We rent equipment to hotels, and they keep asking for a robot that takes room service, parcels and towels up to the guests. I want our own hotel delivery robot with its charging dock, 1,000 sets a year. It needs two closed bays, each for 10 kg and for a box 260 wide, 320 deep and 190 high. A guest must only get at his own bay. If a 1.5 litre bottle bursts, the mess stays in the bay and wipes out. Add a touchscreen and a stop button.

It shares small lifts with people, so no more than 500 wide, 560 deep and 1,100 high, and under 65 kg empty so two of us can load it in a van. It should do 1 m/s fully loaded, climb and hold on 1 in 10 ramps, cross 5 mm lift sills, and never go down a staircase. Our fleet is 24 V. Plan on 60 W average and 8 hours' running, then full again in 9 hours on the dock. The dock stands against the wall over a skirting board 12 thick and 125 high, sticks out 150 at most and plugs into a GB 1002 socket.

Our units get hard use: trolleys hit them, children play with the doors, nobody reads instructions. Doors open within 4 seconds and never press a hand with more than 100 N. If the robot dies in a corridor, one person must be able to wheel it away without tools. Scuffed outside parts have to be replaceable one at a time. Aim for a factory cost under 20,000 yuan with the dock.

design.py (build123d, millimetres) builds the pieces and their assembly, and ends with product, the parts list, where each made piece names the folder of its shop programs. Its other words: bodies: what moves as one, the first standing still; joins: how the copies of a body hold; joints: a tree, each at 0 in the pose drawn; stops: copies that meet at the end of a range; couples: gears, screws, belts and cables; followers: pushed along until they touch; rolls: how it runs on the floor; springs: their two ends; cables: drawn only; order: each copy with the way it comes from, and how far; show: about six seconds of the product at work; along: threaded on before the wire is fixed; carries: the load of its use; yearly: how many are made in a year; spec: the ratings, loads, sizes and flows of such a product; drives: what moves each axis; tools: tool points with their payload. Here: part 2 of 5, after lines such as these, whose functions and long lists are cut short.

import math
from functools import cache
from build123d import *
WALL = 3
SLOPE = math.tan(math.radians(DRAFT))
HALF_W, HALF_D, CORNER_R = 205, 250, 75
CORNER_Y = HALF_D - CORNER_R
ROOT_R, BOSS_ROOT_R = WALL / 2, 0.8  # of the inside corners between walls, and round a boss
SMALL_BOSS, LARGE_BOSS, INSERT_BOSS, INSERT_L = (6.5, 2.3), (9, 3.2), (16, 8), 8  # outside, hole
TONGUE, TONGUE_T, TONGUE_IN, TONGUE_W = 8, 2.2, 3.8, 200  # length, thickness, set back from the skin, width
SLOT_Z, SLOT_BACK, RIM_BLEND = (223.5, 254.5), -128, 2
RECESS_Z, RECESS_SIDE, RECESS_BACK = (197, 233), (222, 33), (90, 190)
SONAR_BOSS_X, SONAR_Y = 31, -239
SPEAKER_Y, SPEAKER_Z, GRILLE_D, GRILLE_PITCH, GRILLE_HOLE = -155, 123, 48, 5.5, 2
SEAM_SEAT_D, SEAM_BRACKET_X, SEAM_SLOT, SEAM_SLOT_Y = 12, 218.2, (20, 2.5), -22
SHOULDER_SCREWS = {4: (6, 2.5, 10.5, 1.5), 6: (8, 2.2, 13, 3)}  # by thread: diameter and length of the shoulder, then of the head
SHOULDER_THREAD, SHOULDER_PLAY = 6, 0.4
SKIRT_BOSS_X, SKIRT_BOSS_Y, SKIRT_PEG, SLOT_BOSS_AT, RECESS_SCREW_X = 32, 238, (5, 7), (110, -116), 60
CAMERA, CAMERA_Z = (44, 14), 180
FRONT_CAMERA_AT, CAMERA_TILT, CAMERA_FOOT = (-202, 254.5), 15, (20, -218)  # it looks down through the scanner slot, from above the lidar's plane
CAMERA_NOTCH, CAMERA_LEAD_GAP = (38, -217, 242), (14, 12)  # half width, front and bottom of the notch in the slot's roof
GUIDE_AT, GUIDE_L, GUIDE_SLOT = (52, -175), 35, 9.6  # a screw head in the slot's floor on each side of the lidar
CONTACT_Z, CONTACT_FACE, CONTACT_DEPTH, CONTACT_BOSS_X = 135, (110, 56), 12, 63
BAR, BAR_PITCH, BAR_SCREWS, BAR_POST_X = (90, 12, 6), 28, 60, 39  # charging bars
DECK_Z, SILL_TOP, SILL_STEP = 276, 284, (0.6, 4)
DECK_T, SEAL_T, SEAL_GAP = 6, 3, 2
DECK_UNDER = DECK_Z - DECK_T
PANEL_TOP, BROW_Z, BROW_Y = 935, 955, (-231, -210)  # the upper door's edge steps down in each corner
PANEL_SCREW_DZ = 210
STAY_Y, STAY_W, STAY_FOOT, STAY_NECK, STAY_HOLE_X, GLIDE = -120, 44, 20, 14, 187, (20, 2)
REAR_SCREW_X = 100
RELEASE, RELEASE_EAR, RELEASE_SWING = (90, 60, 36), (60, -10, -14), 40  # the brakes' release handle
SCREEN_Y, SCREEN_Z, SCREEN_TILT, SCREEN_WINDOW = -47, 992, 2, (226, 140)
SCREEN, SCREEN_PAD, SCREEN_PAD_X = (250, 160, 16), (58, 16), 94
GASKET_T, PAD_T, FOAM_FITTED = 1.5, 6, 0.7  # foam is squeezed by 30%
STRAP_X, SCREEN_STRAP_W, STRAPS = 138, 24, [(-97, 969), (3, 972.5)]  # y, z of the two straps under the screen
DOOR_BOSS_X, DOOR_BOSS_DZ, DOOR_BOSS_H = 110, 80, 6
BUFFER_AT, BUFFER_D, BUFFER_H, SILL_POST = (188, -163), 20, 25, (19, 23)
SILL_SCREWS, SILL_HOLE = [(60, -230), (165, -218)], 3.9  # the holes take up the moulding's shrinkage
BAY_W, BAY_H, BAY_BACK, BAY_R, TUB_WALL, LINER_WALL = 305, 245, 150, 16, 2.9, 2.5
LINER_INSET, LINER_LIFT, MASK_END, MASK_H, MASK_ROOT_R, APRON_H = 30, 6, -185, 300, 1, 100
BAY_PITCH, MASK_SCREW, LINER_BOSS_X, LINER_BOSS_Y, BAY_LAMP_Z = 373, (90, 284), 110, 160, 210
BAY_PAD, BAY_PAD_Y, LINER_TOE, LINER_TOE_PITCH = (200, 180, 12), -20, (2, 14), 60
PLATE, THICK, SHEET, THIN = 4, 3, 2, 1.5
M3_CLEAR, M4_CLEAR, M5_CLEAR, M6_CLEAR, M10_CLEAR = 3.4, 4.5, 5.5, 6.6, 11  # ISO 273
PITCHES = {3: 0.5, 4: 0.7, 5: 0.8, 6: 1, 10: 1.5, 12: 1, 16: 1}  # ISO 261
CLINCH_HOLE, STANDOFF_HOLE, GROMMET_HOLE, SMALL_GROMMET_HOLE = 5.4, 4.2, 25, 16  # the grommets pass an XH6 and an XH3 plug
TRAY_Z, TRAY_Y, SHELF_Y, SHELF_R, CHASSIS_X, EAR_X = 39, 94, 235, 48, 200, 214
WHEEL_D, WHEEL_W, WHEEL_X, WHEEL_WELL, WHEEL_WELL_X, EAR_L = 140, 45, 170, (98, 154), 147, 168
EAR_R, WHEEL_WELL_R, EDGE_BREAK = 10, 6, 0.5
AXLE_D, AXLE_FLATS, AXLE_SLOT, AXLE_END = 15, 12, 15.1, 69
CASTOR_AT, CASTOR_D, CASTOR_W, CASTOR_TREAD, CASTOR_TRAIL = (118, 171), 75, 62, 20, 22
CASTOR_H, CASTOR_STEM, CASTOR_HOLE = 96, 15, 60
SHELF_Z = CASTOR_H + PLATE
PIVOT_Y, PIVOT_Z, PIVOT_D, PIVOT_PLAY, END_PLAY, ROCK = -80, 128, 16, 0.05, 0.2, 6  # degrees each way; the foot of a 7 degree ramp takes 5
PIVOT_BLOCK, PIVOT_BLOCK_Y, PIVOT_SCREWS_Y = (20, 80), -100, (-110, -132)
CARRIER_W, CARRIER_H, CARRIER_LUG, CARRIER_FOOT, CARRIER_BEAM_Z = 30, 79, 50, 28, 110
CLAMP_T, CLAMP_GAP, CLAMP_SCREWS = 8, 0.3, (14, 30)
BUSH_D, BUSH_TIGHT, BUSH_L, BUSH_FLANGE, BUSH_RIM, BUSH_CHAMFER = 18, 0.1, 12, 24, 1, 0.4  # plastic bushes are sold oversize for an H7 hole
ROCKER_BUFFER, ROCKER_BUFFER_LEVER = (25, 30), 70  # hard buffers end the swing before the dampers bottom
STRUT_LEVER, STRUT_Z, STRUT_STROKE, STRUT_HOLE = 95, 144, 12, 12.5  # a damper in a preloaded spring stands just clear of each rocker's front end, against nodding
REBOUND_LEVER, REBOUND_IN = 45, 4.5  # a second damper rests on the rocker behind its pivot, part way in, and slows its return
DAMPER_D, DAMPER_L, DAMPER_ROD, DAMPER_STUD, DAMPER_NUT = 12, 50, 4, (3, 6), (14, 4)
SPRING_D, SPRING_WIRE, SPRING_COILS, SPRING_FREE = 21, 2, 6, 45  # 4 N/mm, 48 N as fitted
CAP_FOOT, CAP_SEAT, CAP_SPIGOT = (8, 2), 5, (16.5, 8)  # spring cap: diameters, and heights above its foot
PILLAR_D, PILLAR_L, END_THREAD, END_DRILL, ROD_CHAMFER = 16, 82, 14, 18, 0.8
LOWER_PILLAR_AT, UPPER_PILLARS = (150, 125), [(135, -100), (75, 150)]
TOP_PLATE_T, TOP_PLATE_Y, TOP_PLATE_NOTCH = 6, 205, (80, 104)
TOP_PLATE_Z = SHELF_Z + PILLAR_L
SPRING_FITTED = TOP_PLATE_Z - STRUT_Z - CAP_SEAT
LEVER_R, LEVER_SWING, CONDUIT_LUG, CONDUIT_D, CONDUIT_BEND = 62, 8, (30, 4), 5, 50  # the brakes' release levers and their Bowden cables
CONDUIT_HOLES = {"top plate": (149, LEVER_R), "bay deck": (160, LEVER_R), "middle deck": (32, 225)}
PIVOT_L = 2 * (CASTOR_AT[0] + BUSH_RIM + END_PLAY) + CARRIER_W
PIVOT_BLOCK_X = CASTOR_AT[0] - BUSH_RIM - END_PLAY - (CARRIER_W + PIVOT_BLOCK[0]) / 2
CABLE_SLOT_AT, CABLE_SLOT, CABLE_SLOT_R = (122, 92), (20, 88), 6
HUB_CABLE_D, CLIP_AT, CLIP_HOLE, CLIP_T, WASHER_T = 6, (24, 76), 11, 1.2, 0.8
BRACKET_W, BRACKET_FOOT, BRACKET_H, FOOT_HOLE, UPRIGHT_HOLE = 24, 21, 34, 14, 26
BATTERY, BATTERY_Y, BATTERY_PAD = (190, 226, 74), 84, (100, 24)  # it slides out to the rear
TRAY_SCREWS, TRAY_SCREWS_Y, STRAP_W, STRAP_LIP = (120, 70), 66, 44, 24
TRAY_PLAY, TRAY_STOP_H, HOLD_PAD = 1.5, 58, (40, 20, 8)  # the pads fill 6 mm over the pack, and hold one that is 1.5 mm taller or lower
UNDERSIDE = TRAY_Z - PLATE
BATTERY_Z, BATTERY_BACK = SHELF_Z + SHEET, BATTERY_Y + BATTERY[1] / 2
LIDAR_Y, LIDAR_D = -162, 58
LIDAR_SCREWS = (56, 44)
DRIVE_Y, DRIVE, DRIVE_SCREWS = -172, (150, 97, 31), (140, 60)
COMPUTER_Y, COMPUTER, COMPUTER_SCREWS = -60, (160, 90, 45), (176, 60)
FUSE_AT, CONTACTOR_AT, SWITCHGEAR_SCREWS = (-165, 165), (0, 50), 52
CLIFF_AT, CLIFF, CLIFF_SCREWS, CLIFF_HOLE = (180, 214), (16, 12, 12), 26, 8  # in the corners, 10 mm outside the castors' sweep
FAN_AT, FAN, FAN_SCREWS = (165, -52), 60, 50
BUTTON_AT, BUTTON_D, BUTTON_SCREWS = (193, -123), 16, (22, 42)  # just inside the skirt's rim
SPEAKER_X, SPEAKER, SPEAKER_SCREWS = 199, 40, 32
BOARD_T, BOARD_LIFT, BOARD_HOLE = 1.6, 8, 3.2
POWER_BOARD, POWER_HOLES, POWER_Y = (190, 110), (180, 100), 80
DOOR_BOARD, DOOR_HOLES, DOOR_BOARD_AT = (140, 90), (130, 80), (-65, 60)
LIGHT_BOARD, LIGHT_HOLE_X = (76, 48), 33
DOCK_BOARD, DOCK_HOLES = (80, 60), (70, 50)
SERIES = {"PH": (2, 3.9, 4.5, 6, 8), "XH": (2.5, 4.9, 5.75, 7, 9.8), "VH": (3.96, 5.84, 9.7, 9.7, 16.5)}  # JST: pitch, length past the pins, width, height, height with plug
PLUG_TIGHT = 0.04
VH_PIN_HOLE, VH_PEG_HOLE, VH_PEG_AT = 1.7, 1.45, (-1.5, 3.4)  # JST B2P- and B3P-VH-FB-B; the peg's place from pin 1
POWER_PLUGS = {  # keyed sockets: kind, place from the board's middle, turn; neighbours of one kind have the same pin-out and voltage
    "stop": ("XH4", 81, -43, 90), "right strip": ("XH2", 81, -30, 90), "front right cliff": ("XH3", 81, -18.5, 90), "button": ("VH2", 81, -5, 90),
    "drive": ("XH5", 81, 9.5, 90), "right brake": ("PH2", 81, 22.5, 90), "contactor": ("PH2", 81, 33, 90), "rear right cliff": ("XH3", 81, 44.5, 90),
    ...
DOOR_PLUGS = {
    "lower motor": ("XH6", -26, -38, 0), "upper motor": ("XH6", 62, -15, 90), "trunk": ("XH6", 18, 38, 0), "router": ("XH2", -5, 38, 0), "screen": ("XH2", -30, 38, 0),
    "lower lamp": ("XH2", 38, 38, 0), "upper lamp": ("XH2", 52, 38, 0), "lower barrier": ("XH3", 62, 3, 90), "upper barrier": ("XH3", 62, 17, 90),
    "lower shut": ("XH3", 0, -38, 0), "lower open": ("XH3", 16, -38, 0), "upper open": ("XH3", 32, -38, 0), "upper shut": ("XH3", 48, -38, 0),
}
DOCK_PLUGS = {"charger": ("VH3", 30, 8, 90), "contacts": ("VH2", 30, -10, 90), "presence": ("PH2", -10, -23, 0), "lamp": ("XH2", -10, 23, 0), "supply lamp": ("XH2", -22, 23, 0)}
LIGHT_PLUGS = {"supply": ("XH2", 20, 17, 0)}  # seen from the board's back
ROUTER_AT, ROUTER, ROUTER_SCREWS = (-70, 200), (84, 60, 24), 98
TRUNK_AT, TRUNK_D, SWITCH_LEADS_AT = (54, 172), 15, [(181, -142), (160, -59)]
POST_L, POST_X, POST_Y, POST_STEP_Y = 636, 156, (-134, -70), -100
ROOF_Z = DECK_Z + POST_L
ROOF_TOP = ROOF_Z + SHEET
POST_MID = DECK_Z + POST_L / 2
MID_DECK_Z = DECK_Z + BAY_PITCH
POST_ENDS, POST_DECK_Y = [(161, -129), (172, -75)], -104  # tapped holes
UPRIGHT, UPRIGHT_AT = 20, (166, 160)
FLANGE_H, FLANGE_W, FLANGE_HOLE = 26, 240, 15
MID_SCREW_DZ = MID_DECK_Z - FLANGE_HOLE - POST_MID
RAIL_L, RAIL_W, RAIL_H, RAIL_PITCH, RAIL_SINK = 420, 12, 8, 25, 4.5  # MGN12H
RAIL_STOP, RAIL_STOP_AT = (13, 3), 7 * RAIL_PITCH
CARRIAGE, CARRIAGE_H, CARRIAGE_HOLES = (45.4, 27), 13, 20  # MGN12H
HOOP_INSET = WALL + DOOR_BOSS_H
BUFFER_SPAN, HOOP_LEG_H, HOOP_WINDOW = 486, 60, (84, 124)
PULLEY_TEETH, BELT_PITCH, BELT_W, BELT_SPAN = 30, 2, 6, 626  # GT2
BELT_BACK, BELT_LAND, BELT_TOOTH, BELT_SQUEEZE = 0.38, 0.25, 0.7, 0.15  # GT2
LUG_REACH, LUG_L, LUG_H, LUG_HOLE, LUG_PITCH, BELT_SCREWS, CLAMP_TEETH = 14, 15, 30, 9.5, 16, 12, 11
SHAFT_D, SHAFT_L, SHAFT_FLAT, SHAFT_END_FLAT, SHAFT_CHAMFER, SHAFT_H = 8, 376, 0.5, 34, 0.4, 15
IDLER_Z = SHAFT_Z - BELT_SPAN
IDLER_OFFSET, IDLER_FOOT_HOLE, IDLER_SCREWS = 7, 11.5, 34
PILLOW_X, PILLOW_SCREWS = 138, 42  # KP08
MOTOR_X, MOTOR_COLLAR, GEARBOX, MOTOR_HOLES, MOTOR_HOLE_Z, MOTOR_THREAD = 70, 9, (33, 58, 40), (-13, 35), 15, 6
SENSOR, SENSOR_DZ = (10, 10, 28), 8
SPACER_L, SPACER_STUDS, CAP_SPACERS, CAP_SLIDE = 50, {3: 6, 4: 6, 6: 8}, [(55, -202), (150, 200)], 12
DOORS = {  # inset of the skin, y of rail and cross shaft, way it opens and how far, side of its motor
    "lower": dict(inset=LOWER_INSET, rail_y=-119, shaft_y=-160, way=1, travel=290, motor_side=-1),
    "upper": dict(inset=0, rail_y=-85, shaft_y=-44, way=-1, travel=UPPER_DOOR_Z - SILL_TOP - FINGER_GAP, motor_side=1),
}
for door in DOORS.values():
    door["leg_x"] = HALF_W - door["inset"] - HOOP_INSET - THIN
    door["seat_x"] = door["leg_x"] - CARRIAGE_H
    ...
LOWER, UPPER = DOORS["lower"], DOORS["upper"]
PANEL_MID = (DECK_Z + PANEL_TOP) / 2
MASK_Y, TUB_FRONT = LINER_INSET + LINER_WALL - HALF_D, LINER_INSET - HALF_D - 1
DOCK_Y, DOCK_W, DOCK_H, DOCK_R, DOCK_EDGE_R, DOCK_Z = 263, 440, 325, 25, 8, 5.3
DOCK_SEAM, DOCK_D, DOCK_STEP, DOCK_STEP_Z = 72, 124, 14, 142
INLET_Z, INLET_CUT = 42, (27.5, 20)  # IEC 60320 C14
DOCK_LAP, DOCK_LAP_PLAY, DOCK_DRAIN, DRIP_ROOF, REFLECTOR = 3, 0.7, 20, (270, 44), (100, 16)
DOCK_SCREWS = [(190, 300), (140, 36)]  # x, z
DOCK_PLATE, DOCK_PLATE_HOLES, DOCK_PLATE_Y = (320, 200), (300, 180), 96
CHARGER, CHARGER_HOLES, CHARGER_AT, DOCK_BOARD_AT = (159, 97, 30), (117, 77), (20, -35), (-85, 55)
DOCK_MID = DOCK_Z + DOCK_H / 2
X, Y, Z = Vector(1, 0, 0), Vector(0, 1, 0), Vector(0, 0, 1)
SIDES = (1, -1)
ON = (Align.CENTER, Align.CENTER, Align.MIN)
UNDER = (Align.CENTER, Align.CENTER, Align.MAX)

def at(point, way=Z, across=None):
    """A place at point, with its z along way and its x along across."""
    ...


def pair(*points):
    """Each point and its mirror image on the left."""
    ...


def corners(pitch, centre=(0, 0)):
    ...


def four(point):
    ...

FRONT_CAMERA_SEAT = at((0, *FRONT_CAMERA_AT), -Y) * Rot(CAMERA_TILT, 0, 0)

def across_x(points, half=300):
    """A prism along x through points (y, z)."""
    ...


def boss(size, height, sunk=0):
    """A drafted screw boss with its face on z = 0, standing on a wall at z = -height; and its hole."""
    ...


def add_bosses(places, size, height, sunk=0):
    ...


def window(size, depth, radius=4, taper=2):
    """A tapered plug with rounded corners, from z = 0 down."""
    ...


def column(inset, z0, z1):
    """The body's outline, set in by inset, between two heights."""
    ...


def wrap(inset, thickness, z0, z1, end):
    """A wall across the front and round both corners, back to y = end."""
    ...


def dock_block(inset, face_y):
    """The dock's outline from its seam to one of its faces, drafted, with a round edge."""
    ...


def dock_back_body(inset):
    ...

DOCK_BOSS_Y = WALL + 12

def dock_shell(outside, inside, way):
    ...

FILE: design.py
def make_dock_front():
    with BuildPart() as shell:
        add(dock_shell(dock_block(0, 0), dock_block(WALL, 0), -1))
        with Locations((DOCK_W / 2, DOCK_SEAM - INLET_CUT[0] / 2, INLET_Z)):
            Box(4 * WALL, *INLET_CUT, mode=Mode.SUBTRACT)
        with Locations(at((0, WALL, CONTACT_Z), Y)):
            add(window((CONTACT_FACE[0] + 0.4, CONTACT_FACE[1] + 0.4), WALL + 1), mode=Mode.SUBTRACT)
        add_bosses([at(point, Y) for point in pair((CONTACT_BOSS_X, CONTACT_DEPTH, CONTACT_Z))], LARGE_BOSS, CONTACT_DEPTH - WALL, sunk=1)
        add_bosses([at((x, DOCK_BOSS_Y, z), Y) for x, z in pair(*DOCK_SCREWS)], LARGE_BOSS, DOCK_BOSS_Y - WALL)
    return shell.part


def dock_wells(inset):
    """The deep wells of the four screws that close the dock"""
    length = DOCK_D + 10 - DOCK_BOSS_Y
    with BuildPart() as wells:
        with Locations(*[at((x, DOCK_BOSS_Y + inset, z), Y) for x, z in pair(*DOCK_SCREWS)]):
            Cone(8 - inset, 8 - inset + length * SLOPE, length, align=ON)
    return wells.part


def make_dock_back():
    plate_bosses = [at((x, DOCK_PLATE_Y, z), -Y) for x, z in corners(DOCK_PLATE_HOLES, (0, DOCK_MID))]
    with BuildPart() as hollow:
        add(dock_back_body(WALL))
        add(dock_wells(0), mode=Mode.SUBTRACT)
        fillet(hollow.edges(Select.NEW).filter_by_position(Axis.Y, DOCK_PLATE_Y, DOCK_D), ROOT_R)
    with BuildPart() as inside:
        add(dock_wells(0))
        with Locations(*plate_bosses):
            add(boss(LARGE_BOSS, 30)[0])
        with Locations((0, DOCK_D - DOCK_STEP - WALL / 2, 0)):
            Box(DOCK_W, 40, DOCK_STEP_Z, align=(Align.CENTER, Align.MIN, Align.MIN), mode=Mode.SUBTRACT)
        split(bisect_by=Plane.XZ.offset(WALL / 2 - DOCK_D))
    with BuildPart() as shell:
        add(dock_shell(dock_back_body(0), hollow.part, 1))
        add(inside.part)
        add(dock_wells(LINER_WALL), mode=Mode.SUBTRACT)
        fillet(shell.edges(Select.NEW), RIM_BLEND)
        with Locations(*[at((x, DOCK_BOSS_Y, z), Y) for x, z in pair(*DOCK_SCREWS)]):
            Cylinder(M4_CLEAR / 2, 3 * WALL, mode=Mode.SUBTRACT)
        for place in plate_bosses:
            wall_y = DOCK_D - WALL - (DOCK_STEP if place.position.Z < DOCK_STEP_Z else 0)
            add(place * boss(LARGE_BOSS, wall_y - DOCK_PLATE_Y)[1], mode=Mode.SUBTRACT)
    return shell.part


# ---------------------------------------------------------------- sheet metal, all hidden


def bent(points, t):
    """The section of a bent sheet: one face runs through the points, the metal lies to its left; inner radius t."""
    path = [Vector(*point) for point in points]
    ways = [(b - a).normalized() for a, b in zip(path, path[1:])]
    lefts = [Z.cross(way) for way in ways]
    other = [point + (a + b) * (t / (1 + a.dot(b))) for point, a, b in zip(path, [lefts[0], *lefts], [*lefts, lefts[-1]])]
    with BuildSketch() as section:
        Polygon(*path, *other[::-1], align=None)
        for k in range(1, len(path) - 1):
            inner, outer = (other[k], path[k]) if ways[k - 1].cross(ways[k]).Z > 0 else (path[k], other[k])
            fillet(section.vertices().sort_by_distance(inner)[0], t)
            fillet(section.vertices().sort_by_distance(outer)[0], 2 * t)
    return section.sketch


def holes(points, d):
    """Through holes along z in the part that is being built."""
    with Locations(*points):
        Hole(d / 2)


def bores(places, d, depth):
    """Holes that go in against each place's z."""
    with Locations(*places):
        Cylinder(d / 2, depth, align=UNDER, mode=Mode.SUBTRACT)


def tapped(places, thread, depth):
    """Threads, drilled three pitches deeper."""
    bores(places, thread, depth)
    bores(places, thread - PITCHES[thread], depth + 3 * PITCHES[thread])


@cache
def angle(foot, height, width, t=SHEET):
    """An angle bracket: its heel lies along y, its foot along x, its upright along z."""
    with BuildPart() as bracket:
        with BuildSketch(Plane.XZ):
            add(bent([(0, height), (0, 0), (foot, 0)], t))
        extrude(amount=width / 2, both=True)
        tips = bracket.edges().filter_by(Axis.X).group_by(Axis.Z)[-1]
        fillet(tips + bracket.edges().filter_by(Axis.Z).group_by(Axis.X)[-1] if foot > 3 * t else tips, 3)
    return bracket.part


TRAY_FEET = corners(TRAY_SCREWS, (0, BATTERY_Y + TRAY_SCREWS_Y))
STRAP_FEET = pair((BRACKET_W / 2, BATTERY_BACK + FOOT_HOLE))
PIVOT_FEET = pair(*[(PIVOT_BLOCK_X, y) for y in PIVOT_SCREWS_Y])
ROCKER_BUFFERS = pair(*[(CASTOR_AT[0], PIVOT_Y + end * ROCKER_BUFFER_LEVER) for end in SIDES])
CLIFF_SEATS = [Pos(x, y, SHELF_Z) * Rot(0, 0, math.copysign(45, -x * y)) for x, y in four(CLIFF_AT)]
CLIFF_FEET = [tuple((seat * Pos(side * CLIFF_SCREWS / 2, 0)).position)[:2] for seat in CLIFF_SEATS for side in SIDES]
STRUT_FEET, REBOUND_FEET = pair((CASTOR_AT[0], PIVOT_Y - STRUT_LEVER)), pair((CASTOR_AT[0], PIVOT_Y + REBOUND_LEVER))
DAMPER_FEET = STRUT_FEET + REBOUND_FEET
RELEASE_FEET = pair((RELEASE_EAR[0], HALF_D + RELEASE_EAR[2] - FOOT_HOLE))
STAY_FEET = pair((STAY_HOLE_X, STAY_Y))
BUTTON_FEET = [at((BUTTON_AT[0], -TRAY_Y, UNDERSIDE + z), -Y) for z in BUTTON_SCREWS]
CLIP_FEET = [at(point, Y) for point in pair((CLIP_AT[0] + CLIP_HOLE, PLATE - TRAY_Y, CLIP_AT[1]))]
SEAM_FEET = pair((SEAM_BRACKET_X - FOOT_HOLE, 0))
SKIRT_FEET = four((SKIRT_BOSS_X, SKIRT_BOSS_Y - FOOT_HOLE))
SLOT_FEET = pair((SLOT_BOSS_AT[0], SLOT_BOSS_AT[1] + FOOT_HOLE))
RECESS_FEET = pair((RECESS_SCREW_X, RECESS_BACK[1] - WALL - FOOT_HOLE))
REAR_FEET = pair((REAR_SCREW_X, HALF_D - WALL - FOOT_HOLE))
LINER_FEET = pair((LINER_BOSS_X, LINER_BOSS_Y + FOOT_HOLE))
DRIVE_FEET = corners(DRIVE_SCREWS, (0, DRIVE_Y))
SWITCHGEAR_FEET = [(x + side * SWITCHGEAR_SCREWS / 2, y) for x, y in (FUSE_AT, CONTACTOR_AT) for side in SIDES]
COMPUTER_FEET = corners(COMPUTER_SCREWS, (0, COMPUTER_Y))
LIDAR_FEET = corners(LIDAR_SCREWS, (0, LIDAR_Y))
FAN_FEET = corners((FAN_SCREWS, FAN_SCREWS), FAN_AT)
POWER_SCREWS = [(i * POWER_HOLES[0] / 2, j * POWER_HOLES[1] / 2) for i in (-1, 0, 1) for j in SIDES]
POWER_FEET = [(x, POWER_Y + y) for x, y in POWER_SCREWS]
SPEAKER_FEET = [(SPEAKER_X - FOOT_HOLE, SPEAKER_Y + side * BRACKET_W / 2) for side in SIDES]
FRAME_ENDS = pair(*POST_ENDS, UPRIGHT_AT)
PILLOW_FEET = [point for door in DOORS.values() for point in corners((2 * PILLOW_X, PILLOW_SCREWS), (0, door["shaft_y"]))]
MOTOR_MID = sum(MOTOR_HOLES) / 2
MOTOR_FEET = [(door["motor_x"] - FOOT_HOLE, door["shaft_y"] + MOTOR_MID + side * PILLOW_SCREWS / 2) for door in DOORS.values() for side in SIDES]
IDLER_FEET = [point for door in DOORS.values() for point in corners((2 * (door["belt_x"] - IDLER_OFFSET + IDLER_FOOT_HOLE), IDLER_SCREWS), (0, door["shaft_y"]))]
DOOR_BOARD_FEET = corners(DOOR_HOLES, DOOR_BOARD_AT)
ROUTER_FEET = [(ROUTER_AT[0] + side * ROUTER_SCREWS / 2, ROUTER_AT[1]) for side in SIDES]


def make_chassis(chamfered=True):
    """A low floor with the wheel wells, between two shelves over the castors"""
    with BuildPart() as chassis:
        with BuildSketch(Plane.YZ):
            add(bent([(-SHELF_Y, CASTOR_H), (-TRAY_Y, CASTOR_H), (-TRAY_Y, UNDERSIDE), (TRAY_Y, UNDERSIDE), (TRAY_Y, CASTOR_H), (SHELF_Y, CASTOR_H)], PLATE))
        extrude(amount=EAR_X, both=True)
        with BuildSketch():
            RectangleRounded(2 * CHASSIS_X, 2 * SHELF_Y, SHELF_R)
            RectangleRounded(2 * EAR_X, EAR_L, EAR_R)
            with Locations(*pair((WHEEL_WELL_X, 0))):
                RectangleRounded(*WHEEL_WELL, WHEEL_WELL_R, mode=Mode.SUBTRACT)
        extrude(amount=2 * SHELF_Z, mode=Mode.INTERSECT)
        holes(four(CASTOR_AT)[:2], M10_CLEAR)
        holes(four(CASTOR_AT)[2:], CASTOR_HOLE)
        holes(four(CLIFF_AT), CLIFF_HOLE)
        holes(PIVOT_FEET + pair(LOWER_PILLAR_AT), M6_CLEAR)
        holes(SEAM_FEET + SKIRT_FEET + DRIVE_FEET + SWITCHGEAR_FEET + TRAY_FEET + STRAP_FEET + CLIFF_FEET, 4)
        bores(BUTTON_FEET + CLIP_FEET, 4, PLATE)
        if chamfered:  # the ears and wheel wells, which a hand meets under the skirt
            underside = chassis.faces().sort_by(Axis.Z)[0]
            ears = underside.outer_wire().edges().filter_by(lambda edge: abs(edge.center().X) > CHASSIS_X + 1)
            chamfer(ears + underside.inner_wires().sort_by(SortBy.LENGTH)[-2:].edges(), EDGE_BREAK)
    return chassis.part


def make_top_plate():
    """Closes the base, and carries the lidar and the electronics"""
    with BuildPart() as plate:
        with BuildSketch():
            RectangleRounded(2 * CHASSIS_X, 2 * TOP_PLATE_Y, 30)
            RectangleRounded(2 * EAR_X, EAR_L, EAR_R)
            with Locations(*pair(CABLE_SLOT_AT)):
                RectangleRounded(*CABLE_SLOT, CABLE_SLOT_R, mode=Mode.SUBTRACT)
            with Locations((0, TOP_PLATE_Y)):  # for the rear skirt's leads
                RectangleRounded(*TOP_PLATE_NOTCH, CABLE_SLOT_R, mode=Mode.SUBTRACT)
        extrude(amount=TOP_PLATE_T)
        holes([FAN_AT], FAN - 4)
        holes(DAMPER_FEET, STRUT_HOLE)
        holes(pair(CONDUIT_HOLES["top plate"]), SMALL_GROMMET_HOLE)
        holes(PIVOT_FEET + ROCKER_BUFFERS + pair(LOWER_PILLAR_AT, *UPPER_PILLARS), M6_CLEAR)
        holes(SEAM_FEET + COMPUTER_FEET + FAN_FEET + SPEAKER_FEET + RECESS_FEET + pair(GUIDE_AT), 4)
        holes(LIDAR_FEET + POWER_FEET, 3)
    return plate.part


def make_bay_deck():
    """The floor of the upper frame, and a closed roof over the electronics"""
    with BuildPart() as deck:
        add(column(TONGUE_IN + TONGUE_T + 1, 0, DECK_T))
        holes([TRUNK_AT], GROMMET_HOLE)
        holes(pair(CONDUIT_HOLES["bay deck"]), SMALL_GROMMET_HOLE)
        holes(pair(*UPPER_PILLARS), M6_CLEAR)
        holes(FRAME_ENDS, M5_CLEAR)
        holes(LINER_FEET + IDLER_FEET + SLOT_FEET + REAR_FEET + pair(CAMERA_FOOT), 4)
        holes(pair(*SILL_SCREWS) + STAY_FEET, 3)
    return deck.part


def make_middle_deck():
    """The floor of the upper bay, with its top on z = 0 and four flanges"""
    heel, back = 2 * SHEET, HALF_D - WALL
    side_y = (POST_DECK_Y + UPRIGHT_AT[1]) / 2
    with BuildPart() as deck:
        with BuildSketch() as web:
            with Locations((0, (MASK_Y + back) / 2)):
                Rectangle(2 * (POST_X - heel), back - MASK_Y - 2 * heel)
            chamfer(web.vertices(), 16)
        extrude(amount=-SHEET)
        add(at((0, MASK_Y, 0), -Z, Y) * angle(3 * SHEET, APRON_H, FLANGE_W))
        add(at((0, back, 0), -Z, -Y) * angle(3 * SHEET, FLANGE_H, FLANGE_W))
        with Locations(*[at((side * POST_X, side_y, 0), -Z, -X * side) for side in SIDES]):
            add(angle(3 * SHEET, FLANGE_H, UPRIGHT_AT[1] - POST_DECK_Y + 30))
        holes([TRUNK_AT], GROMMET_HOLE)
        holes(pair(CONDUIT_HOLES["middle deck"]), SMALL_GROMMET_HOLE)
        holes(LINER_FEET + RELEASE_FEET, CLINCH_HOLE)
        bores([at((x, MASK_Y, z - BAY_PITCH), -Y) for x, z in pair(MASK_SCREW)], CLINCH_HOLE, SHEET)
        bores([at(point, Y) for point in pair((REAR_SCREW_X, back, -FLANGE_HOLE))], CLINCH_HOLE, SHEET)
        bores([at((side * POST_X, y, -FLANGE_HOLE), X * side) for y in (POST_DECK_Y, UPRIGHT_AT[1]) for side in SIDES], M4_CLEAR, SHEET)
    return deck.part


def make_roof():
    """Carries the door drives, with its underside on z = 0"""
    heel, back, edge = 2 * SHEET, HALF_D - WALL, HALF_W - 9
    right = [(135, MASK_Y + heel), (168, MASK_END + 2), (190, MASK_END + 2), (edge, 1 - CORNER_Y), (edge, 185), (140, back - heel)]
    with BuildPart() as roof:
        with BuildSketch():
            Polygon(*right, *[(-x, y) for x, y in right[::-1]], align=None)
            for door in DOORS.values():
                with Locations(*pair((door["belt_x"], door["shaft_y"]))):
                    RectangleRounded(14, 26, 3, mode=Mode.SUBTRACT)
                with Locations((door["motor_x"] + GEARBOX[0] / 2, door["shaft_y"] + 38)):
                    RectangleRounded(GEARBOX[0] + 3, 116, 2, mode=Mode.SUBTRACT)
            shoulder, _, head, _ = SHOULDER_SCREWS[6]
            with Locations(*pair(CAP_SPACERS[0])):  # keyholes, into which the cap slides forward
                with Locations((0, CAP_SLIDE / 2)):
                    SlotCenterToCenter(CAP_SLIDE, shoulder + SHOULDER_PLAY, rotation=90, mode=Mode.SUBTRACT)
                with Locations((0, CAP_SLIDE)):
                    RectangleRounded(head + 2, head + 2, 2, mode=Mode.SUBTRACT)
        extrude(amount=SHEET)
        add(at((0, MASK_Y, 0), Z, Y) * angle(3 * SHEET, BROW_Z - ROOF_Z, FLANGE_W))
        add(at((0, back, SHEET), -Z, -Y) * angle(3 * SHEET, FLANGE_H, FLANGE_W))
        holes([TRUNK_AT], GROMMET_HOLE)
        holes(SWITCH_LEADS_AT, SMALL_GROMMET_HOLE)
        holes(FRAME_ENDS, M5_CLEAR)
        holes(pair(BUFFER_AT), M4_CLEAR)
        holes(pair(CAP_SPACERS[1]), M6_CLEAR)
        holes(PILLOW_FEET + MOTOR_FEET + ROUTER_FEET + STAY_FEET, CLINCH_HOLE)
        holes(DOOR_BOARD_FEET, STANDOFF_HOLE)
        bores([at((x, MASK_Y, MID_DECK_Z + z - ROOF_Z), -Y) for x, z in pair(MASK_SCREW)], CLINCH_HOLE, SHEET)
        bores([at(point, Y) for point in pair((REAR_SCREW_X, back, SHEET - FLANGE_HOLE))], CLINCH_HOLE, SHEET)
    return roof.part


def make_cover_bracket():
    """Holds skirts, panels, liners and the release handle"""
    with BuildPart() as bracket:
        add(angle(BRACKET_FOOT, BRACKET_H, BRACKET_W, THICK))
        holes([(FOOT_HOLE, 0)], M4_CLEAR)
        bores([at((0, 0, UPRIGHT_HOLE), -X)], CLINCH_HOLE, THICK)
    return bracket.part


def make_speaker_bracket():
    drop = TOP_PLATE_Z - SPEAKER_Z
    with BuildPart() as bracket:
        add(angle(BRACKET_FOOT, drop + SPEAKER / 2 + 2, SPEAKER + 6, THICK))
        holes([(FOOT_HOLE, side * BRACKET_W / 2) for side in SIDES], M4_CLEAR)
        bores([at((0, 0, drop), -X)], SPEAKER - 5, THICK)
        bores([at((0, y, z), -X) for y, z in corners((SPEAKER_SCREWS, SPEAKER_SCREWS), (0, drop))], 3, THICK)
    return bracket.part


def make_camera_bracket():
    """Hangs under the bay deck, and tilts the front camera toward the floor"""
    face, under = FRONT_CAMERA_SEAT * Pos(0, 0, -BOARD_T), DECK_UNDER - THICK
    edge = face * Pos(0, -CAMERA[1] / 2 - 1)
    _, y, z = edge.position
    with BuildPart() as bracket:
        with BuildSketch(Plane.YZ):
            add(bent([(CAMERA_FOOT[1] - 7, under), (y - (under - z) * math.tan(math.radians(CAMERA_TILT)), under), (y, z)], THICK))
        extrude(amount=SONAR_BOSS_X + 5, both=True)
        with Locations(edge):
            Box(CAMERA_LEAD_GAP[0], 2 * CAMERA_LEAD_GAP[1], 3 * THICK, mode=Mode.SUBTRACT)
        bores(pair((*CAMERA_FOOT, DECK_UNDER)), M4_CLEAR, THICK)
        bores([face * Pos(side * SONAR_BOSS_X, 0) for side in SIDES], 3, THICK)
    return bracket.part


def make_button_bracket():
    reach = -TRAY_Y - BUTTON_AT[1]
    with BuildPart() as bracket:
        add(angle(reach + 13, BUTTON_SCREWS[1] + 8, BUTTON_D + 10))
        holes([(reach, 0)], BUTTON_D + 0.4)
        bores([at((0, 0, z), -X) for z in BUTTON_SCREWS], M4_CLEAR, SHEET)
    return bracket.part


def make_motor_bracket():
    with BuildPart() as bracket:  # takes the torque of a gearbox that rides on its shaft
        add(angle(BRACKET_FOOT, SHAFT_H + MOTOR_HOLE_Z + 7, GEARBOX[1] + 4))
        holes([(FOOT_HOLE, side * PILLOW_SCREWS / 2) for side in SIDES], M4_CLEAR)
        bores([at((0, MOTOR_MID - y, SHAFT_H + MOTOR_HOLE_Z), -X) for y in MOTOR_HOLES], M4_CLEAR, SHEET)
        bores([at((0, MOTOR_MID, SHAFT_H), -X)], SHAFT_D + 2, SHEET)
    return bracket.part

def make_idler_bracket():
    with BuildPart() as bracket:  # its slot sets the belt's tension
        add(angle(IDLER_FOOT_HOLE + 6, IDLER_Z - DECK_Z + 12, IDLER_SCREWS + 11))
        holes([(IDLER_FOOT_HOLE, side * IDLER_SCREWS / 2) for side in SIDES], M4_CLEAR)
        with BuildSketch(Plane.YZ):
            with Locations((0, IDLER_Z - DECK_Z)):
                SlotCenterToCenter(6, M4_CLEAR, rotation=90)
        extrude(amount=SHEET, mode=Mode.SUBTRACT)
    return bracket.part


def make_belt_lug():
    with BuildPart() as lug:  # also the flag of the end switches, which it passes at 3 mm
        add(angle(LUG_L, LUG_REACH + 10, LUG_H, THICK))
        holes([(LUG_HOLE, side * LUG_PITCH / 2) for side in SIDES], 3)
        bores([at((0, 0, LUG_REACH + side * BELT_SCREWS / 2), -X) for side in SIDES], 3, THICK)
    return lug.part


def flat_piece(size, t, radius, points=(), d=0):
    with BuildPart() as piece:
        with BuildSketch():
            RectangleRounded(*size, radius)
        extrude(amount=t)
        if points:
            holes(points, d)
    return piece.part


def make_belt_clamp():
    """Die-cast; it seats on its lug at z = 0, its groove pinches the belt's edges, and its teeth mesh with the belt's"""
    length, crest = (CLAMP_TEETH + 1) * BELT_PITCH, BELT_BACK + BELT_LAND - BELT_SQUEEZE
    root = crest + BELT_SQUEEZE + BELT_TOOTH
    with BuildPart() as clamp:
        add(flat_piece((BELT_SCREWS + 8, length), THICK, 2, pair((BELT_SCREWS / 2, 0)), M3_CLEAR))
        Box(BELT_W - BELT_SQUEEZE, length, root, align=ON, mode=Mode.SUBTRACT)
        with BuildSketch(Plane.YZ):
            with GridLocations(BELT_PITCH, 0, CLAMP_TEETH, 1):
                Polygon((-0.3, crest), (0.3, crest), (0.7, root), (-0.7, root), align=None)
        extrude(amount=BELT_W / 2, both=True)
    return clamp.part


def make_panel_stay():
    """Bonded behind a side panel's front edge, which it ties to deck and roof; its outer face is x = 0, its lower foot stands on z = 0"""
    height, hole_x = ROOF_TOP + THICK - DECK_Z, STAY_HOLE_X + WALL - HALF_W
    with BuildPart() as stay:
        with BuildSketch(Plane.XZ):
            add(bent([(hole_x - 8, 0), (0, 0), (0, height), (hole_x - 8, height)], THICK))
        extrude(amount=STAY_FOOT / 2, both=True)
        with BuildSketch(Plane.YZ):
            with Locations((0, height / 2)):
                RectangleRounded(STAY_W, height - 2 * STAY_NECK, 3)
        extrude(amount=-THICK)
        bores([(hole_x, 0, height)], M4_CLEAR, THICK)
        bores([(hole_x, 0, THICK)], 6, THICK)  # drops over the head of a screw in the deck
    return stay.part


def make_axle_clamp():
    return flat_piece((CARRIER_W + 1, CARRIER_LUG), CLAMP_T, 3, corners(CLAMP_SCREWS), M6_CLEAR)


def make_screen_strap():
    return flat_piece((2 * STRAP_X + 16, SCREEN_STRAP_W), THICK, 3, pair((STRAP_X, 0)), M4_CLEAR)


def make_screen_pad():
    return flat_piece(SCREEN_PAD, PAD_T, 2)  # four have the gasket's area, so that both are squeezed alike


def make_screen_gasket():
    with BuildPart() as gasket:
        with BuildSketch():
            RectangleRounded(SCREEN_WINDOW[0] + 10, SCREEN_WINDOW[1] + 10, 7)
            RectangleRounded(*SCREEN_WINDOW, 2.5, mode=Mode.SUBTRACT)
        extrude(amount=GASKET_T)
    return gasket.part


def make_battery_pad():
    return flat_piece(BATTERY_PAD, PAD_T, 5)


def make_hold_down_pad():
    return flat_piece(HOLD_PAD[:2], HOLD_PAD[2], 3)  # one under the top plate, one under the strap's lip


def make_bay_pad():
    return flat_piece(BAY_PAD[:2], BAY_PAD[2], 10)


def make_dock_plate():
    with BuildPart() as plate:
        add(flat_piece(DOCK_PLATE, SHEET, 5, corners(DOCK_PLATE_HOLES), M4_CLEAR))
        add(at((0, DOCK_PLATE[1] / 2 + 2 * SHEET, 0), Z, -Y) * angle(3 * SHEET, DRIP_ROOF[1], DRIP_ROOF[0]))  # a roof over charger and board
        holes(corners(CHARGER_HOLES, CHARGER_AT), M3_CLEAR)
        holes(corners(DOCK_HOLES, DOCK_BOARD_AT), STANDOFF_HOLE)
    return plate.part


TRAY_STOP_Y = -BATTERY[1] / 2 - FOAM_FITTED * PAD_T


def make_battery_tray():
    """A channel in which the battery slides, up to a padded stop"""
    half, front, back = BATTERY[0] / 2 + TRAY_PLAY + SHEET, TRAY_STOP_Y - SHEET, BATTERY[1] / 2 - 1
    start = front + 2 * SHEET
    with BuildPart() as tray:
        with BuildSketch(Plane.YZ):
            add(bent([(front, TRAY_STOP_H), (front, 0), (back, 0)], SHEET))
        extrude(amount=BATTERY_PAD[0] / 2 + 10, both=True)
        with Locations((0, (start + back) / 2)):
            Box(2 * (half - 2 * SHEET), back - start, SHEET, align=ON)
        with Locations(*[at((side * half, (start + back) / 2, 0), Z, -X * side) for side in SIDES]):
            add(angle(3 * SHEET, FLANGE_H, back - start - 10))
        holes(corners(TRAY_SCREWS, (0, TRAY_SCREWS_Y)), M4_CLEAR)
    return tray.part


def make_battery_strap():
    """Holds the battery against its stop, and down by a pad under its lip, level with the top plate; its heel lies along x"""
    top = TOP_PLATE_Z - SHELF_Z
    with BuildPart() as strap:
        with BuildSketch(Plane.YZ):
            add(bent([(-STRAP_LIP, top), (0, top), (0, 0), (BRACKET_FOOT, 0)], SHEET))
        extrude(amount=STRAP_W / 2, both=True)
        holes(pair((BRACKET_W / 2, FOOT_HOLE)), M4_CLEAR)
    return strap.part


def hoop(door):
    """Stiffens a door, and reaches back to its two carriages; z = 0 is its middle"""
    lug_hole_y, half = door["lug_y"] + door["way"] * LUG_HOLE, door["hoop_h"] / 2
    end, tall = max(door["rail_y"] + CARRIAGE[1] / 2 + 2, lug_hole_y + 6), BUFFER_AT[1] + BUFFER_D / 2
    with BuildPart() as band:
        add(wrap(door["inset"] + HOOP_INSET, THIN, -half, half, end))
        outline = [(-HALF_D, half), (tall, half), (door["rail_y"], HOOP_LEG_H / 2), (end, HOOP_LEG_H / 2)]
        add(across_x(outline + [(y, -z) for y, z in outline[::-1]]), mode=Mode.INTERSECT)
        with BuildSketch(Plane.XZ):
            with Locations(*pair((DOOR_BOSS_X / 2, 0))):
                RectangleRounded(*HOOP_WINDOW, 12)
            with GridLocations(DOOR_BOSS_X, 2 * DOOR_BOSS_DZ, 3, 2):
                Circle(M3_CLEAR / 2)
        extrude(amount=HALF_D, mode=Mode.SUBTRACT)
        with BuildSketch(Plane.YZ):
            with Locations(*corners((CARRIAGE_HOLES, CARRIAGE_HOLES), (door["rail_y"], 0)), *[(lug_hole_y, side * LUG_PITCH / 2) for side in SIDES]):
                Circle(M3_CLEAR / 2 + 0.1)
        extrude(amount=HALF_W, both=True, mode=Mode.SUBTRACT)
    return band.part


def make_upper_hoop():
    return hoop(UPPER)


def make_lower_hoop():
    return hoop(LOWER)


# ---------------------------------------------------------------- bar, extrusion, block, wire and boards


def post_section():
    """Outline and void of the door post, whose two steps carry the rails."""
    (front, back), low, high = POST_Y, LOWER["seat_x"], UPPER["seat_x"]
    groove = [(POST_X, front + 24), (low - 6, front + 24), (low - 6, front + 11), (POST_X, front + 11)]
    outline = [(POST_X, front), (low, front), (low, POST_STEP_Y), (high, POST_STEP_Y), (high, back), (POST_X, back), *groove]
    return outline, [(POST_X + 5, POST_STEP_Y + 5), (high - 6, POST_STEP_Y + 5), (high - 6, back - 11), (POST_X + 5, back - 11)]


RAIL_SCREWS = [k * RAIL_PITCH for k in (-8, -4, -1, 1, 4, 8)]
SENSOR_SEATS = [at((door["seat_x"] - SENSOR[0] / 2 - 0.5, y, end * (door["travel"] / 2 - SENSOR_DZ)), -Y * door["way"], Z * end) for door, y in zip(DOORS.values(), POST_Y) for end in (-1, 1)]
POST_THREADS = [  # places, thread, depth
    ([at((door["seat_x"], door["rail_y"], z), X) for door in DOORS.values() for z in RAIL_SCREWS], 3, 7.5),
    (SENSOR_SEATS, 3, 7),
    ([at((POST_X, POST_DECK_Y, end * MID_SCREW_DZ), -X) for end in SIDES], 4, LOWER["seat_x"] - POST_X + 2),
    ([at((x, y, end * POST_L / 2), Z * end) for x, y in POST_ENDS for end in SIDES], 5, 16),
]
UPRIGHT_THREADS = [
    ([at((-UPRIGHT / 2, 0, MID_SCREW_DZ), -X)], 4, UPRIGHT + 2),
    ([at((0, UPRIGHT / 2, PANEL_MID - POST_MID + end * PANEL_SCREW_DZ), Y) for end in SIDES], 4, 10),
    ([at((0, 0, end * POST_L / 2), Z * end) for end in SIDES], 5, 16),
]


def make_door_post():
    """The right one, with z = 0 at its middle; the left one is the same, end for end"""
    outline, void = post_section()
    with BuildPart() as post:
        with BuildSketch():
            Polygon(*outline, align=None)
            Polygon(*void, align=None, mode=Mode.SUBTRACT)
        extrude(amount=POST_L / 2, both=True)
        for places, thread, depth in POST_THREADS:
            tapped(places, thread, depth)
    return post.part


def make_rear_upright():
    with BuildPart() as upright:
        Box(UPRIGHT, UPRIGHT, POST_L)
        fillet(upright.edges().filter_by(Axis.Z), 1)
        for places, thread, depth in UPRIGHT_THREADS:
            tapped(places, thread, depth)
    return upright.part


def rod(d, length):
    """A round bar, tapped M6 in both ends"""
    with BuildPart() as bar:
        Cylinder(d / 2, length, align=ON)
        chamfer(bar.edges().filter_by(GeomType.CIRCLE), ROD_CHAMFER)
        ends = [at((0, 0, 0), -Z), at((0, 0, length))]
        bores(ends, 6, END_THREAD)
        bores(ends, 5, END_DRILL)
    return bar.part


def make_pillar():
    return rod(PILLAR_D, PILLAR_L)


def make_pivot_axle():
    return rod(PIVOT_D - PIVOT_PLAY, PIVOT_L)


BLOCK_BORE = at((PIVOT_BLOCK[0] / 2, PIVOT_Y - PIVOT_BLOCK_Y, PIVOT_Z - SHELF_Z), X)
BLOCK_SET_SCREW, BLOCK_SET_DEPTH = at((0, PIVOT_BLOCK[1] / 2, PIVOT_Z - SHELF_Z), Y), 16
BLOCK_THREADS = [(0, y - PIVOT_BLOCK_Y) for y in PIVOT_SCREWS_Y]


def reamed(place, d, length):
    """A bore right through, chamfered at both ends."""
    bores([place], d, length)
    with Locations(place, place * at((0, 0, -length), -Z)):
        Cone(d / 2, d / 2 + BUSH_CHAMFER, BUSH_CHAMFER, align=UNDER, mode=Mode.SUBTRACT)


def make_pivot_block():
    """Stands between the chassis and the top plate, and holds the rockers' axle"""
    with BuildPart() as block:
        Box(*PIVOT_BLOCK, PILLAR_L, align=ON)
        tapped([at((x, y, z), way) for x, y in BLOCK_THREADS for z, way in ((0, -Z), (PILLAR_L, Z))], 6, END_THREAD)
        reamed(BLOCK_BORE, PIVOT_D, PIVOT_BLOCK[0])
        bores([BLOCK_SET_SCREW], 6, BLOCK_SET_DEPTH)
    return block.part


def make_spring_cap():
    """Screwed on each damper's rod; its narrow foot meets the rocker, and on the front ones it seats the spring"""
    (foot, cone), (spigot, top) = CAP_FOOT, CAP_SPIGOT
    with BuildPart() as cap:
        with BuildSketch(Plane.XZ):
            Polygon((0, 0), (foot / 2, 0), (SPRING_D / 2, cone), (SPRING_D / 2, CAP_SEAT), (spigot / 2, CAP_SEAT), (spigot / 2, top), (0, top), align=None)
        revolve(axis=Axis.Z)
        Hole(DAMPER_STUD[0] / 2)
    return cap.part


def make_strut_spring():
    return ring(SPRING_D, SPRING_D - 2 * SPRING_WIRE, SPRING_FITTED)


def make_cross_shaft():
    with BuildPart() as shaft:  # with flats for the set screws of both pulleys and the gearbox
        Cylinder(SHAFT_D / 2, SHAFT_L)
        chamfer(shaft.edges().filter_by(GeomType.CIRCLE), SHAFT_CHAMFER)
        with Locations(*[(SHAFT_D - SHAFT_FLAT, 0, end * SHAFT_L / 2) for end in SIDES]):
            Box(SHAFT_D, SHAFT_D, 2 * SHAFT_END_FLAT, mode=Mode.SUBTRACT)
        with Locations((SHAFT_D - SHAFT_FLAT, 0, MOTOR_X)):
            Box(SHAFT_D, SHAFT_D, MOTOR_COLLAR + 1, mode=Mode.SUBTRACT)
    return shaft.part


CARRIER_SOLE = CLAMP_GAP - AXLE_FLATS / 2
CARRIER_BORE = at((CARRIER_W / 2, PIVOT_Y, PIVOT_Z - WHEEL_D / 2), X)


def make_wheel_carrier():
    """A rocker that shares its load between a drive wheel and a front castor; built about the wheel's axle, which lies along x"""
    top, beam, foot = CARRIER_SOLE + CARRIER_H, CARRIER_BEAM_Z - WHEEL_D / 2, CASTOR_H - WHEEL_D / 2
    lug, toe, heel = CARRIER_LUG / 2, -CASTOR_AT[1] - CARRIER_FOOT / 2, -CASTOR_AT[1] + CARRIER_FOOT / 2
    with BuildPart() as carrier:
        with BuildSketch(Plane.YZ):
            Polygon((lug, CARRIER_SOLE), (lug, top), (toe, top), (toe, foot), (heel, foot), (heel, beam), (-lug, beam), (-lug, CARRIER_SOLE), align=None)
            Rectangle(AXLE_SLOT, AXLE_FLATS, mode=Mode.SUBTRACT)
        extrude(amount=CARRIER_W / 2, both=True)
        reamed(CARRIER_BORE, BUSH_D, CARRIER_W)
        tapped([at((x, y, CARRIER_SOLE), -Z) for x, y in corners(CLAMP_SCREWS)], 6, END_THREAD)
        tapped([at((0, -CASTOR_AT[1], foot), -Z)], 10, CASTOR_STEM + 3)
    return carrier.part


def ring(outside, bore, height):
    with BuildPart() as tube:
        Cylinder(outside / 2, height, align=ON)
        Hole(bore / 2)
    return tube.part


BAR_HOLES = [*pair((BAR_SCREWS / 2, 0)), (BAR_POST_X, 0)]


def make_charging_bar():
    with BuildPart() as bar:
        Box(*BAR, align=ON)
        fillet(bar.edges().filter_by(Axis.X), 1)
        holes(BAR_HOLES, 3)
    return bar.part


def bare_board(size, screws, plugs):
    """With its screw holes and the pin holes of its power sockets"""
    with BuildPart() as board:
        add(flat_piece(size, BOARD_T, 3, screws, BOARD_HOLE))
        for kind, x, y, turn in plugs.values():
            if kind.startswith("VH"):
                pins = each([Pos(x, y) * Rot(0, 0, turn)], *contact_places(kind))
                holes(pins, VH_PIN_HOLE)
                holes([pins[0] * Pos(*VH_PEG_AT)], VH_PEG_HOLE)
    return board.part


def make_power_board():
    return bare_board(POWER_BOARD, POWER_SCREWS, POWER_PLUGS)


def make_door_board():
    return bare_board(DOOR_BOARD, corners(DOOR_HOLES), DOOR_PLUGS)


def make_dock_board():
    return bare_board(DOCK_BOARD, corners(DOCK_HOLES), DOCK_PLUGS)


LIGHT_HOLES = pair((LIGHT_HOLE_X, 0))


def make_light_board():
    return bare_board(LIGHT_BOARD, LIGHT_HOLES, LIGHT_PLUGS)


# ---------------------------------------------------------------- standard parts

HEADS = {  # diameter, height, key
    ("ISO4762", 3): (5.5, 3, 2.5), ("ISO4762", 6): (10, 6, 5),
    ("ISO7380", 3): (5.7, 1.65, 2), ("ISO7380", 4): (7.6, 2.2, 2.5), ("ISO7380", 5): (9.5, 2.75, 3), ("ISO7380", 6): (10.5, 3.3, 4),
    ("TAPPING", 2.9): (5.5, 2.4, 2), ("TAPPING", 4): (7.6, 3.3, 3),
}


def make_screw(standard, d, length):
    head, height, key = HEADS[standard, d]
    with BuildPart() as screw:
        with BuildSketch(Plane.XZ):
            with BuildLine():
                side, crown = (0.9 * height, 0.45 * head) if standard == "ISO4762" else (0.2 * height, 0.28 * head)
                Polyline((crown, height), (0, height), (0, -length), (0.4 * d, -length), (d / 2, 0.1 * d - length), (d / 2, 0), (head / 2, 0), (head / 2, side))
                RadiusArc((head / 2, side), (crown, height), -head / 2)
            make_face()
        revolve(axis=Axis.Z)
        with BuildSketch(Plane.XY.offset(height)):
            RegularPolygon(key / 2, 6, major_radius=False)
        extrude(amount=-0.6 * height, mode=Mode.SUBTRACT)
    return screw.part


def hexagon(flats, height, bore=0):
    with BuildPart() as nut:
        with BuildSketch():
            RegularPolygon(flats / 2, 6, major_radius=False)
        extrude(amount=height)
        if bore:
            Hole(bore / 2)
    return nut.part


def make_shoulder_screw(d):
    shoulder, grip, head, height = SHOULDER_SCREWS[d]
    with BuildPart() as screw:
        Cylinder(head / 2, height, align=ON)
        fillet(screw.edges().group_by(Axis.Z)[-1], height / 2)
        Cylinder(shoulder / 2, grip, align=UNDER)
        Cylinder(d / 2, grip + SHOULDER_THREAD, align=UNDER)
        chamfer(screw.edges().group_by(Axis.Z)[0], 0.1 * d)
        add(Pos(0, 0, height) * hexagon(d / 2 + 1, -2.5), mode=Mode.SUBTRACT)
    return screw.part


def make_set_screw(d):
    with BuildPart() as screw:
        Cylinder(d / 2, d, align=UNDER)
        add(hexagon(d / 2, -d / 2), mode=Mode.SUBTRACT)
    return screw.part


def make_clinch_nut():
    with BuildPart() as nut:
        Cylinder(7.9 / 2, 2, align=ON)
        Cylinder(CLINCH_HOLE / 2, 0.9, align=UNDER)
        Hole(2)
    return nut.part


def make_insert():
    with BuildPart() as insert:  # without its knurl, which melts into the boss
        Cylinder(INSERT_BOSS[1] / 2, INSERT_L, align=UNDER)
        Hole(3)
    return insert.part


def make_flange_nut(thread, flats, height, flange):
    with BuildPart() as nut:  # DIN 6923, without its teeth
        add(hexagon(flats, height))
        Cylinder(flange / 2, 0.2 * height, align=ON)
        Hole(thread / 2)
    return nut.part


def make_spacer(thread, flats, length):
    """A hexagon spacer that stands on z = 0, with a stud below and a thread in its top."""
    pitch = PITCHES[thread]
    with BuildPart() as spacer:
        Cylinder(0.59 * flats, length, align=ON)
        chamfer(spacer.edges().filter_by(GeomType.CIRCLE), 0.08 * flats)
        add(hexagon(flats, length), rotation=(0, 0, 30), mode=Mode.INTERSECT)
        bores([(0, 0, length)], thread, 2 * thread)
        Cylinder(thread / 2 - 0.65 * pitch, 1.5 * pitch, align=UNDER)
        with Locations((0, 0, -1.5 * pitch)):
            Cylinder(thread / 2, SPACER_STUDS[thread] - 1.5 * pitch, align=UNDER)
        chamfer(spacer.edges().group_by(Axis.Z)[0], 0.6 * pitch)
    return spacer.part


def make_grommet(hole, panel):
    with BuildPart() as grommet:
        Cylinder(hole / 2 + 2, 2, align=ON)
        Cylinder(hole / 2, panel, align=UNDER)
        with Locations((0, 0, -panel)):
            Cone(hole / 2 - 0.3, hole / 2 + 0.8, 2, align=UNDER)
        Hole(0.375 * hole)
    return grommet.part


def make_slot_grommet():
    with BuildPart() as grommet:
        add(flat_piece(CABLE_SLOT, -TOP_PLATE_T, CABLE_SLOT_R))
        for z, lip in ((0, 2), (-TOP_PLATE_T - 1, 0.6)):
            with Locations((0, 0, z)):
                add(flat_piece([size + 2 * lip for size in CABLE_SLOT], 1, CABLE_SLOT_R + lip))
        with Locations((0, 0, 1)):
            add(flat_piece([size - 3 for size in CABLE_SLOT], -TOP_PLATE_T - 2, CABLE_SLOT_R - 1.5), mode=Mode.SUBTRACT)
    return grommet.part


def make_p_clip():
    """Its legs lie on z = 0, and the cable runs along y."""
    radius = HUB_CABLE_D / 2 + CLIP_T
    with BuildPart() as clip:
        Box(CLIP_HOLE + 5, 10, 2 * CLIP_T, align=(Align.MIN, Align.CENTER, Align.MIN))
        fillet(clip.edges().filter_by(Axis.Z).group_by(Axis.X)[-1], 4)
        with Locations(at((0, 0, radius), Y)):
            Cylinder(radius, 10)
            Hole(HUB_CABLE_D / 2)
        holes([(CLIP_HOLE, 0)], 4.4)
    return clip.part


def make_cable_tie():
    """Round the trunk; its head rests on the roof's grommet, and takes the cables' weight off their plugs"""
    with BuildPart() as tie:
        with Locations((0, 0, 1.3)):
            add(ring(TRUNK_D + 2.4, TRUNK_D, 3.6))
        with Locations((0, TRUNK_D / 2 + 2.6, 0)):
            Box(6.4, 4.6, 6.2, align=ON)
    return tie.part


def connector(kind):
    """Length, width and height of a socket, the height with its plug, the pitch and the number of ways."""
    (pitch, ends, width, height, mated), ways = SERIES[kind[:2]], int(kind[2])
    return pitch * (ways - 1) + ends, width, height, mated, pitch, ways


def contact_places(kind):
    *_, pitch, ways = connector(kind)
    return [Pos(pitch * (n - (ways - 1) / 2), 0) for n in range(ways)]


@cache
def make_contact(kind):
    *_, mated, pitch, _ = connector(kind)
    with BuildPart() as contact:
        Box(0.7 * pitch, 0.9 * pitch, mated, align=ON)
    return contact.part


def make_plug(kind, tight=PLUG_TIGHT):
    length, width, _, mated, *_ = connector(kind)
    with BuildPart() as plug:
        with Locations((0, 0, 2)):
            Box(length - 1.6 + tight, width - 1.6 + tight, mated - 2, align=ON)
            Box(1.2, width / 2, mated - 2, align=(Align.CENTER, Align.MIN, Align.MIN))  # key
        with Locations((0, 0, mated)):
            Box(length, width - 1.6 + tight, 1, align=UNDER)  # grip
        with Locations(*contact_places(kind)):
            add(make_contact(kind), mode=Mode.SUBTRACT)
    return plug.part


def make_socket(kind):
    with BuildPart() as socket:
        Box(*connector(kind)[:3], align=ON)
        add(make_plug(kind, 0), mode=Mode.SUBTRACT)
        with Locations(*contact_places(kind)):
            add(make_contact(kind), mode=Mode.SUBTRACT)
    return socket.part


def make_buffer(d, height, thread):
    with BuildPart() as buffer:
        Cylinder(d / 2, height, align=ON)
        fillet(buffer.edges().group_by(Axis.Z)[-1], 1)
        Cylinder(thread / 2, 8, align=ON, mode=Mode.SUBTRACT)
    return buffer.part


def make_rail_stop():
    with BuildPart() as stop:  # its stem is pressed into the rail's last free counterbore
        Cylinder(RAIL_STOP[0] / 2, RAIL_STOP[1], align=ON)
        Cylinder(3.05, RAIL_SINK - 0.5, align=UNDER)
        chamfer(stop.edges().group_by(Axis.Z)[0], 0.5)
    return stop.part


def make_bush():
    with BuildPart() as bush:
        Cylinder((BUSH_D + BUSH_TIGHT) / 2, BUSH_L - BUSH_RIM, align=UNDER)
        chamfer(bush.edges().group_by(Axis.Z)[0], 0.4)
        Cylinder(BUSH_FLANGE / 2, BUSH_RIM, align=ON)
        Hole(PIVOT_D / 2 + 0.02)
    return bush.part


def make_ring_terminal():
    with BuildPart() as terminal:
        Cylinder(3.5, 0.8, align=ON)
        Box(10, 4, 0.8, align=(Align.MIN, Align.CENTER, Align.MIN))
        with Locations(at((8, 0, 2.5), X)):
            Cylinder(2.5, 10, align=ON)
        Hole(BOARD_HOLE / 2)
    return terminal.part


# ---------------------------------------------------------------- hub motor, about its axle with z outward

RIM_R, MAGNET_R, STACK, HUB_SLOTS, HUB_POLES, HUB_BEARINGS = 58, 52, 24, 24, 20, (-20, 10)
HUB_TOOTH, COIL_R, COIL_L, COIL_HEAD, COIL_GAP = 6, 38.7, 14, 3.5, 0.8
BRAKE_D, BRAKE_T, BRAKE_DISC, LEVER_HUB, LEVER_W, LEVER_T = 100, 11, 1.8, 40, 12, 3
BRAKE_MID = -WHEEL_W / 2 - BRAKE_DISC - 0.2 - BRAKE_T / 2
FROM_AXLE = (Align.MIN, Align.CENTER, Align.CENTER)


def make_hub_stator():
    with BuildPart() as stator:
        with BuildSketch():
            Circle(31)
            with PolarLocations(39, HUB_SLOTS):
                Rectangle(18, HUB_TOOTH)
            with PolarLocations(47.2, HUB_SLOTS):
                Rectangle(2, 10)
            Circle(26, mode=Mode.SUBTRACT)
        extrude(amount=STACK / 2, both=True)
        Cylinder(27, 4)
        with Locations((0, 0, -AXLE_END)):
            Cylinder(AXLE_D / 2, AXLE_END + 18.5, align=ON)
            Cylinder(3.5, AXLE_END - 6, align=ON, mode=Mode.SUBTRACT)
            with GridLocations(0, AXLE_FLATS + 4, 1, 2):
                Box(AXLE_D, 4, CARRIER_W + 3, align=ON, mode=Mode.SUBTRACT)
    return stator.part


def make_hub_winding():
    """A coil on each tooth, which widens outward with its slots."""
    flare = 180 / HUB_SLOTS
    widest = (2 * COIL_R + COIL_L) * math.tan(math.radians(flare)) - COIL_GAP
    with BuildPart() as winding:
        with BuildSketch():
            with PolarLocations(COIL_R, HUB_SLOTS):
                Trapezoid(widest, COIL_L, 90 - flare, rotation=90)
        extrude(amount=STACK / 2 + COIL_HEAD, both=True)
        with Locations((0, 0, STACK / 2 + 2)):
            add(ring(70, 64, 2))
        with PolarLocations(COIL_R, HUB_SLOTS):
            Box(COIL_L + 1, HUB_TOOTH, STACK, mode=Mode.SUBTRACT)
    return winding.part


def make_hub_rotor():
    face = WHEEL_W / 2
    with BuildPart() as rotor:
        with BuildSketch(Plane.XZ):
            Polygon((0, face), (0, 19), (16, 19), (16, HUB_BEARINGS[1]), (20, HUB_BEARINGS[1]), (20, face - 4), (MAGNET_R, face - 4), (MAGNET_R, 3 - face), (RIM_R, 3 - face), (RIM_R, face), align=None)
        revolve(axis=Axis.Z)
    return rotor.part


def make_hub_magnets():
    with BuildPart() as magnets:
        Cylinder(MAGNET_R, STACK)
        Hole(MAGNET_R - 3)
        with PolarLocations(MAGNET_R - 3, HUB_POLES):
            Box(5, 1.5, STACK, mode=Mode.SUBTRACT)
    return magnets.part


def make_hub_cover():
    face, seat = -WHEEL_W / 2, HUB_BEARINGS[0]
    with BuildPart() as cover:
        with BuildSketch(Plane.XZ):
            Polygon((8, face), (RIM_R, face), (RIM_R, face + 3), (20, face + 3), (20, seat + 9), (16, seat + 9), (16, seat), (8, seat), align=None)
        revolve(axis=Axis.Z)
        with Locations((0, 0, face)):
            with PolarLocations(RIM_R - 4, 6):
                add(ring(6.5, 5.5, 1.5), mode=Mode.SUBTRACT)
                add(hexagon(2.5, 1.5), mode=Mode.SUBTRACT)
    return cover.part


def make_hub_brake():
    """Fast on the axle; without current its springs press it on the disc of the hub's cover."""
    with BuildPart() as brake:
        with Locations((0, 0, BRAKE_MID)):
            Cylinder(BRAKE_D / 2, BRAKE_T)
            with GridLocations(0, 2 * CONDUIT_LUG[0], 1, 2):  # a lug for the release cable's conduit, for either hand
                Box(LEVER_R + 6, CONDUIT_LUG[1], 8, align=FROM_AXLE)
            with Locations(at((LEVER_R, 0, 0), Y)):
                Cylinder(CONDUIT_D / 2, BRAKE_D, mode=Mode.SUBTRACT)
            Cylinder(LEVER_HUB / 2 + 0.05, LEVER_T + 0.1, mode=Mode.SUBTRACT)
            Box(BRAKE_D, LEVER_W + 14, LEVER_T + 0.1, align=FROM_AXLE, mode=Mode.SUBTRACT)
        Hole(AXLE_D / 2)
    return brake.part
